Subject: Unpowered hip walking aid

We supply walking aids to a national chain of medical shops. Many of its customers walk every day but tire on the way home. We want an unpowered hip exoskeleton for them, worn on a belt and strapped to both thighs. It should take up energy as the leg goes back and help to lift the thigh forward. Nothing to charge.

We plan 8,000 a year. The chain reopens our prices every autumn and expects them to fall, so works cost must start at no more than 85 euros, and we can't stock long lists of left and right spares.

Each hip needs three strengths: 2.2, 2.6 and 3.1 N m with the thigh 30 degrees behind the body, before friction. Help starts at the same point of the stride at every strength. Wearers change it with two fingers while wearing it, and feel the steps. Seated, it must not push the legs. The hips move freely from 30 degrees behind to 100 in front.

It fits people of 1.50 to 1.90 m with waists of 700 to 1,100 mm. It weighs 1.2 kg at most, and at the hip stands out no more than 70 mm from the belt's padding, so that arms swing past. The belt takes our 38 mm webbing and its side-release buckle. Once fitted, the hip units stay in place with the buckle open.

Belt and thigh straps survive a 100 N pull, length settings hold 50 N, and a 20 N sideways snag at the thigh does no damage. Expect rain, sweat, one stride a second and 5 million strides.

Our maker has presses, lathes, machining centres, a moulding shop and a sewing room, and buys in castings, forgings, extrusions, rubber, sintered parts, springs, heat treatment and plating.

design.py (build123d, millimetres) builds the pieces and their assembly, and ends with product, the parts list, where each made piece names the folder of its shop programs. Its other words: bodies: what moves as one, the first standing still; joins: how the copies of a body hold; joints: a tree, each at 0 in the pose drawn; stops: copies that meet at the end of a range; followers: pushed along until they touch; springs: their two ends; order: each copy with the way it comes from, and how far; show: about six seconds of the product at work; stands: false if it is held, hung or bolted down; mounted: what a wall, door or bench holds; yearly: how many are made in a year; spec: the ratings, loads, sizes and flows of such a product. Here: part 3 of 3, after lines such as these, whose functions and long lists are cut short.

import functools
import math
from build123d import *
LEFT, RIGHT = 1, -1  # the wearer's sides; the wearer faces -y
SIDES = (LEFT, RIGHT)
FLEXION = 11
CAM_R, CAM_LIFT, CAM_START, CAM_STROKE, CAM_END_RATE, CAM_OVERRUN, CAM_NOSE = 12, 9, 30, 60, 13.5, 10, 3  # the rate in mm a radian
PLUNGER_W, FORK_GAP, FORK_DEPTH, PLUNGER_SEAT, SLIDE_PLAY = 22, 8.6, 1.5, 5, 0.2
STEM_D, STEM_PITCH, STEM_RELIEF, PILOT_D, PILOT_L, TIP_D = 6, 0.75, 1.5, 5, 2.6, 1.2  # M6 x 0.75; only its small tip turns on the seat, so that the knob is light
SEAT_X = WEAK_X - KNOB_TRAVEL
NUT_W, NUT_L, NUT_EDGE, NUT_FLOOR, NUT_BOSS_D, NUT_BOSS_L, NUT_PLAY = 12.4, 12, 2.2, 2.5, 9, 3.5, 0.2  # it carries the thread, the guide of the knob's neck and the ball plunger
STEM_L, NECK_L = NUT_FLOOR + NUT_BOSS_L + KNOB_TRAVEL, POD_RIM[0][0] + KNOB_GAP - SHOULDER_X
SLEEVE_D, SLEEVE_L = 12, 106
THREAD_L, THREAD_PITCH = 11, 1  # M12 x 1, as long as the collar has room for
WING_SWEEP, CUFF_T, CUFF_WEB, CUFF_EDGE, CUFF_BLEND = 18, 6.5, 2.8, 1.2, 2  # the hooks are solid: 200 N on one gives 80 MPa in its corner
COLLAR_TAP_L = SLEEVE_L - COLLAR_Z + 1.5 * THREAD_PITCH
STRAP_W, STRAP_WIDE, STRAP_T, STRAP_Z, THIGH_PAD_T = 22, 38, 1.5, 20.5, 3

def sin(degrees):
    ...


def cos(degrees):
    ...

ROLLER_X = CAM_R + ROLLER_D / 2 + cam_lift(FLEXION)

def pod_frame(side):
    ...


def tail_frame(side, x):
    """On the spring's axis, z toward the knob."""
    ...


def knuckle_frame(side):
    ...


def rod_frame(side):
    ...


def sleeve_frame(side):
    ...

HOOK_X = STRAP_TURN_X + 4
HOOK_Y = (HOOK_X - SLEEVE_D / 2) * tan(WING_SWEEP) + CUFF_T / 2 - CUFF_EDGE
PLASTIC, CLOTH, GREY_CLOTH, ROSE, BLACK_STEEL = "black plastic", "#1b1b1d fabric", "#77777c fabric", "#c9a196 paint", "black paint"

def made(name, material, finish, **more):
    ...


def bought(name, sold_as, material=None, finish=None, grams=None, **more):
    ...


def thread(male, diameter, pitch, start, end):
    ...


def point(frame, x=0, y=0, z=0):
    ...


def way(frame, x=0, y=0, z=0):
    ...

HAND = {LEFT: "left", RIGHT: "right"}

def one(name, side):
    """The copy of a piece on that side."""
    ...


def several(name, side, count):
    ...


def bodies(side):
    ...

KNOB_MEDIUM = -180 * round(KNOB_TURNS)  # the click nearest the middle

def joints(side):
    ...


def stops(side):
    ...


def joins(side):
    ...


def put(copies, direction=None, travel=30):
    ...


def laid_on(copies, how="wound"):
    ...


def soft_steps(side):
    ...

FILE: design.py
def side_steps(side):
    """One hip unit with its rod and sleeve, built on the bench."""
    hand, pod, knuckle, rod, sleeve = HAND[side], pod_frame(side), knuckle_frame(side), rod_frame(side), sleeve_frame(side)
    out, back, ahead, down = way(pod, z=1), way(pod, z=-1), way(pod, -1), way(sleeve, z=-1)
    on_dwell = {"at": point(pod), "axis": way(pod, z=-side), "angle": CAM_START}  # the cam goes in with its dwell toward the roller
    (inner, outer), (lower, upper), top = several("Pivot bush", side, 2), several("Swivel bush", side, 2), way(knuckle, z=1)
    return [
        {"group": f"{hand} roller", "steps": [put(one("Roller", side)), put([one("Needle bearing cup", side), one("Needle bearing needles", side)], out, 12)]},
        {"group": f"{hand} follower", "steps": [put(one("Plunger", side)), put(f"@{hand} roller", ahead, 20), put(one("Roller pin", side), out, 20)]},
        {"group": f"{hand} nut", "steps": [put(one("Adjuster nut", side)), put([one("Detent body", side), one("Detent ball", side)], back, 20)]},
        # The spring unit is gripped end to end with the knob at weak (25 N), and laid in behind the hold-back pin
        {"group": f"{hand} spring unit", "steps": [put(one("Knob", side)), put(f"@{hand} nut", ahead, 25), put(one("Knob clip", side), back, 10),
                                                  put(one("Spring seat", side), ahead, 12), put(one("Spring", side), ahead, 12), put(f"@{hand} follower", ahead, 15)]},
        {"group": f"{hand} pivot", "steps": [put(one("Pivot shaft", side)), put(one("Cam", side), back, 20), put(one("Drive pin", side), back, 12), put(one("Lever", side), back, 15)]},
        {"group": f"{hand} plate", "steps": [put(one("Retaining plate", side)), put(outer, back, 8)]},
        # The rod slides in until it meets the knuckle's bore, 0.3 past its place, and is turned until its hole shows; the pin, driven against an anvil under the swivel, draws it true
        {"group": f"{hand} arm", "steps": [put(one("Knuckle", side)), put(lower, way(knuckle, z=-1), 8), put(one("Swivel", side), top, 15), put(upper, top, 8),
                                          put(one("Rod", side), way(rod, 1), 20), put(one("Rod pin", side), top, 15)]},
        {"group": f"{hand} unit", "steps": [
            put(one("Pod base", side)), put(several("Insert", side, 3), back, 10), put([inner] + several("Stop pad", side, 2), out, 25),
            put(f"@{hand} spring unit", out), put(one("Guide strip", side), out, 20), {**put(f"@{hand} pivot", out), "turn": on_dwell}, put(one("Thrust shim", side), out, 10),
            put(f"@{hand} plate", out, 15), put(several("Plate screw", side, 3), out, 15),
            put(one("Pod cover", side), out), put(several("Cover screw", side, 4), back, 20), put(one("Bracket", side), back, 20), put(several("Mount screw", side, 3), back, 12),
            put(f"@{hand} arm", way(knuckle, 1), 25), put(several("Tang pin", side, 2), way(knuckle, y=side), 20),
            put(one("Collar", side), down, 70), put(one("Collet", side), down, 70), put(one("Sleeve", side), down, 70),
            put(one("Stop washer", side), down, 60), put(one("Stop screw", side), down, 60), put(one("End plug", side), down, 20), put(one("Plug screw", side), way(sleeve, y=1), 15)]}]


def stride(left, right, seconds=0.6):
    return {"move": {"left hip": left - FLEXION, "right hip": right - FLEXION}, "seconds": seconds}


def setting(seconds, **values):
    """The same move on both sides."""
    return {"move": {f"{HAND[side]} {joint}": value for joint, value in values.items() for side in SIDES}, "seconds": seconds}


def loads(side):
    """The spring's peak, the length clamp's rating, the thigh's push on the cuff, a snag from the side, and a hand's 100 N on the strap that is doubled round a hook."""
    hand, sleeve, copy = HAND[side], sleeve_frame(side), one("Sleeve", side)
    return [{"joint": f"{hand} hip", "newton_metres": 3.3}, {"joint": f"{hand} length.slide", "newtons": 50},
            {"on": copy, "newtons": 10, "way": [0, 1, 0], "at": point(sleeve, z=STRAP_Z)},
            {"on": copy, "newtons": 20, "way": [side, 0, 0], "at": point(sleeve, z=STRAP_Z)},
            {"on": copy, "newtons": 200, "way": way(sleeve, cos(WING_SWEEP), sin(WING_SWEEP)), "at": point(sleeve, HOOK_X, HOOK_Y, STRAP_Z)}]


# There is no supply, motor, sensor or cable, and so no drive. Each spring (16.2 N/mm, preload 1, 3.1 or 5.2 mm) gives 2.2, 2.6 or 3.1 N m at 30 degrees of extension, before friction.
product = {
    "name": "Hip walking assist exoskeleton",
    "yearly": 8000,
    "pieces": dict([
        # The cloths are nylon weave, mesh, knitted plush and, for the thigh pad, faced foam; all are cut flat, and the wearer bends them
        made("Waist foam", "foam", "black foam"), made("Waist face", "fabric", CLOTH), made("Waist lining", "fabric", CLOTH),
        made("Belt stiffener", "PP", PLASTIC, flexible=True), made("Thigh lining", "fabric", GREY_CLOTH), made("Thigh pad", "fabric", CLOTH),
        *[made(f"{name} {hand}", material, finish) for name, material, finish in (("Bracket", "PA6-GF30", PLASTIC), ("Pod base", "PA6-GF30", ROSE), ("Pod cover", "ABS", ROSE)) for hand in HAND.values()],
        made("Pivot shaft", "bolt steel 23MnB4", "nickel"), made("Cam", "sintered steel", "blackened steel"), made("Lever", "steel C45", BLACK_STEEL),
        made("Retaining plate", "galvanised steel DX51D", "zinc steel"), made("Plunger", "acetal (POM)", "white plastic"), made("Roller", "bearing steel 100Cr6", "ground steel"),
        made("Guide strip", "stainless steel 304", "stainless steel"), made("Spring", "spring steel", "zinc steel"), made("Spring seat", "sintered steel", "blackened steel"), made("Stop pad", "TPU", "black rubber"),
        made("Knob", "stainless steel 303", "stainless steel", threads=thread(True, STEM_D, STEM_PITCH, (0, 0, -STEM_L), (0, 0, -STEM_RELIEF))),
        made("Adjuster nut", "sintered bronze", "bronze", threads=thread(False, STEM_D, STEM_PITCH, (0, 0, -NUT_FLOOR), (0, 0, NUT_BOSS_L))),
        made("Knuckle", "aluminium A380", BLACK_STEEL), made("Rod", "alloy steel 42CrMo4", BLACK_STEEL),
        made("Swivel", "steel C45", "black nickel"),
        made("Sleeve", "PA6-GF30", PLASTIC, threads=thread(True, SLEEVE_D, THREAD_PITCH, (0, 0, SLEEVE_L - THREAD_L - 2), (0, 0, SLEEVE_L))),
        made("Collar", "PA6-GF30", PLASTIC, threads=thread(False, SLEEVE_D, THREAD_PITCH, (0, 0, 0), (0, 0, COLLAR_TAP_L))),
        made("Collet", "acetal (POM)", PLASTIC), made("End plug", "acetal (POM)", PLASTIC),

        *[bought(f"Buckle {half}", "side-release buckle 38 mm, dual adjust, acetal, black", "pom", PLASTIC, grams) for half, grams in (("socket", 10), ("plug", 7.5))],
        bought("Keeper", "webbing keeper 38 mm, acetal, black", "pom", PLASTIC, 1.5),
        bought("Pad binding", "binding tape 25 mm, woven nylon, black, by the metre", "fabric", "#111112 fabric", 10),
        bought("Webbing", "webbing 38 x 1.5 mm, woven nylon with selvedges, black, by the metre, ends hot-cut", "fabric", "#28282b fabric", 45),
        bought("Bar tack", "bonded nylon sewing thread Tex 70, black, as a bar tack of 42 stitches", "fabric", "#111112 fabric", 0.05),
        bought("Thigh strap", "strap tape 22 x 1.5 mm, woven nylon with selvedges, mottled grey, by the metre, ends hot-cut", "fabric", GREY_CLOTH, 4),
        bought("Hook tape", "hook-and-loop tape 20 mm, hook side, sew-on, black, by the metre", "fabric", CLOTH, 0.5),
        bought("Loop tape", "hook-and-loop tape 20 mm, loop side, sew-on, black, by the metre", "fabric", CLOTH, 2.5),
        bought("Swivel bush", "short wrapped composite bush 8 x 10 x 3, PTFE lined", "steel, bronze and ptfe", "blackened steel", 0.6),
        *[bought(f"Detent {part}", "smooth press-in ball plunger 4 x 5 with collar, stainless steel, heavy spring, 5 to 10 N", "stainless steel", "stainless steel", grams) for part, grams in (("body", 0.25), ("ball", 0.11))],
        bought("Pivot bush", "flanged plain bush 8 x 10 x 5.5, flange 15, plastic", "filled pa6 with solid lubricant", "dark grey plastic", 0.37),
        bought("Thrust shim", "shim ring 8 x 14 x 0.5, steel, DIN 988", "steel strip, cold rolled", "steel", 0.41),
        bought("Needle bearing cup", "drawn cup needle bearing HK0408, 4 x 8 x 8", "case-hardened sheet steel", "bright steel", 0.88),
        bought("Needle bearing needles", "drawn cup needle bearing HK0408, 4 x 8 x 8", "bearing steel 100Cr6 needles in a steel cage", "bright steel", 0.72),
        bought("Roller pin", "hardened dowel pin 4 m6 x 16, steel, ISO 8734", "hardened steel, 60 HRC", "ground steel", 1.58),
        *[bought(name, f"slotted spring pin ISO 8752 {size}, heavy duty, {shear} kN, zinc flake coated", "spring steel", "zinc steel", grams, flexible=True)
          for name, size, shear, grams in (("Drive pin", "3 x 10", 6.32, 0.33), ("Tang pin", "2.5 x 16", 4.38, 0.37), ("Rod pin", "2 x 10", 2.82, 0.15))],
        bought("Insert", "INSERT M4x5"), bought("Plate screw", "TAPPING 2.9x9.5"), bought("Cover screw", "TAPPING 2.2x9.5"), bought("Stop washer", "ISO7089 M3"), bought("Knob clip", "DIN6799 3.2"),
        bought("Mount screw", "ISO10642 M4x8"), bought("Stop screw", "ISO7045 M3x6"), bought("Plug screw", "ISO4026 M3x10")]),  # these three with a locking patch
    "bodies": {"belt": ["Waist foam-1"], **bodies(LEFT), **bodies(RIGHT)},
    "joins": [*[[name, "Waist foam-1", "glue"] for name in ("Waist face-1", "Waist lining-1")],  # laminated
              *[["Pad binding-1", name, "sew"] for name in ("Waist face-1", "Waist lining-1")],
              ["Webbing-1", "Waist face-1", "sew"],  # by the six bar tacks
              *[["Webbing-1", f"Buckle {half}-1", "linked"] for half in ("socket", "plug")],  # it is also woven through the brackets' tips
              *joins(LEFT), *joins(RIGHT)],
    "joints": joints(LEFT) + joints(RIGHT),
    "stops": stops(LEFT) + stops(RIGHT),
    "followers": [{"joint": f"{HAND[side]} {joint}", "between": [one(first, side), one(second, side)], "toward": -1}
                  for side in SIDES for joint, first, second in (("plunger", "Roller", "Cam"), ("click", "Detent ball", "Knob"))],
    "springs": [{"copy": one("Spring", side), "from": [f"{HAND[side]} plunger", point(tail_frame(side, ROLLER_X + PLUNGER_SEAT))],
                 "to": [f"{HAND[side]} seat", point(tail_frame(side, SEAT_X))]} for side in SIDES],
    "order": [
        *side_steps(LEFT), *side_steps(RIGHT),
        # Belt and cuffs are laminated and sewn flat, complete, before they are bent round; the brackets' tips are then worked onto the webbing through their split bars
        put("Waist foam-1"), *[laid_on([name]) for name in ("Waist lining-1", "Belt stiffener-1", "Belt stiffener-2", "Waist face-1", "Pad binding-1")],
        *[put(f"@{HAND[side]} unit", [side, 0, 0], 80) for side in SIDES], put(["Keeper-1", "Keeper-2"], [0, -1, 0]), put(["Buckle socket-1", "Buckle plug-1"], [0, -1, 0]),
        laid_on(["Webbing-1"], "threaded"), *[step for side in SIDES for step in soft_steps(side)]],
    "show": [setting(0.3, collar=360), setting(0.6, knuckle=-15, strength=KNOB_MEDIUM, seat=-KNOB_MEDIUM, **{"length.slide": -20}), setting(0.3, collar=0),
             stride(30, -25), stride(-25, 30), stride(30, -25), stride(-25, 30), stride(75, -10, 0.8), stride(-10, 75, 0.9), stride(FLEXION, FLEXION, 0.7)],
    "stands": False,
    "mounted": ["Waist lining-1"],  # it is worn, and the wearer's waist holds it
    "spec": {"grams": 980,
             "loads": loads(LEFT) + loads(RIGHT)},
}
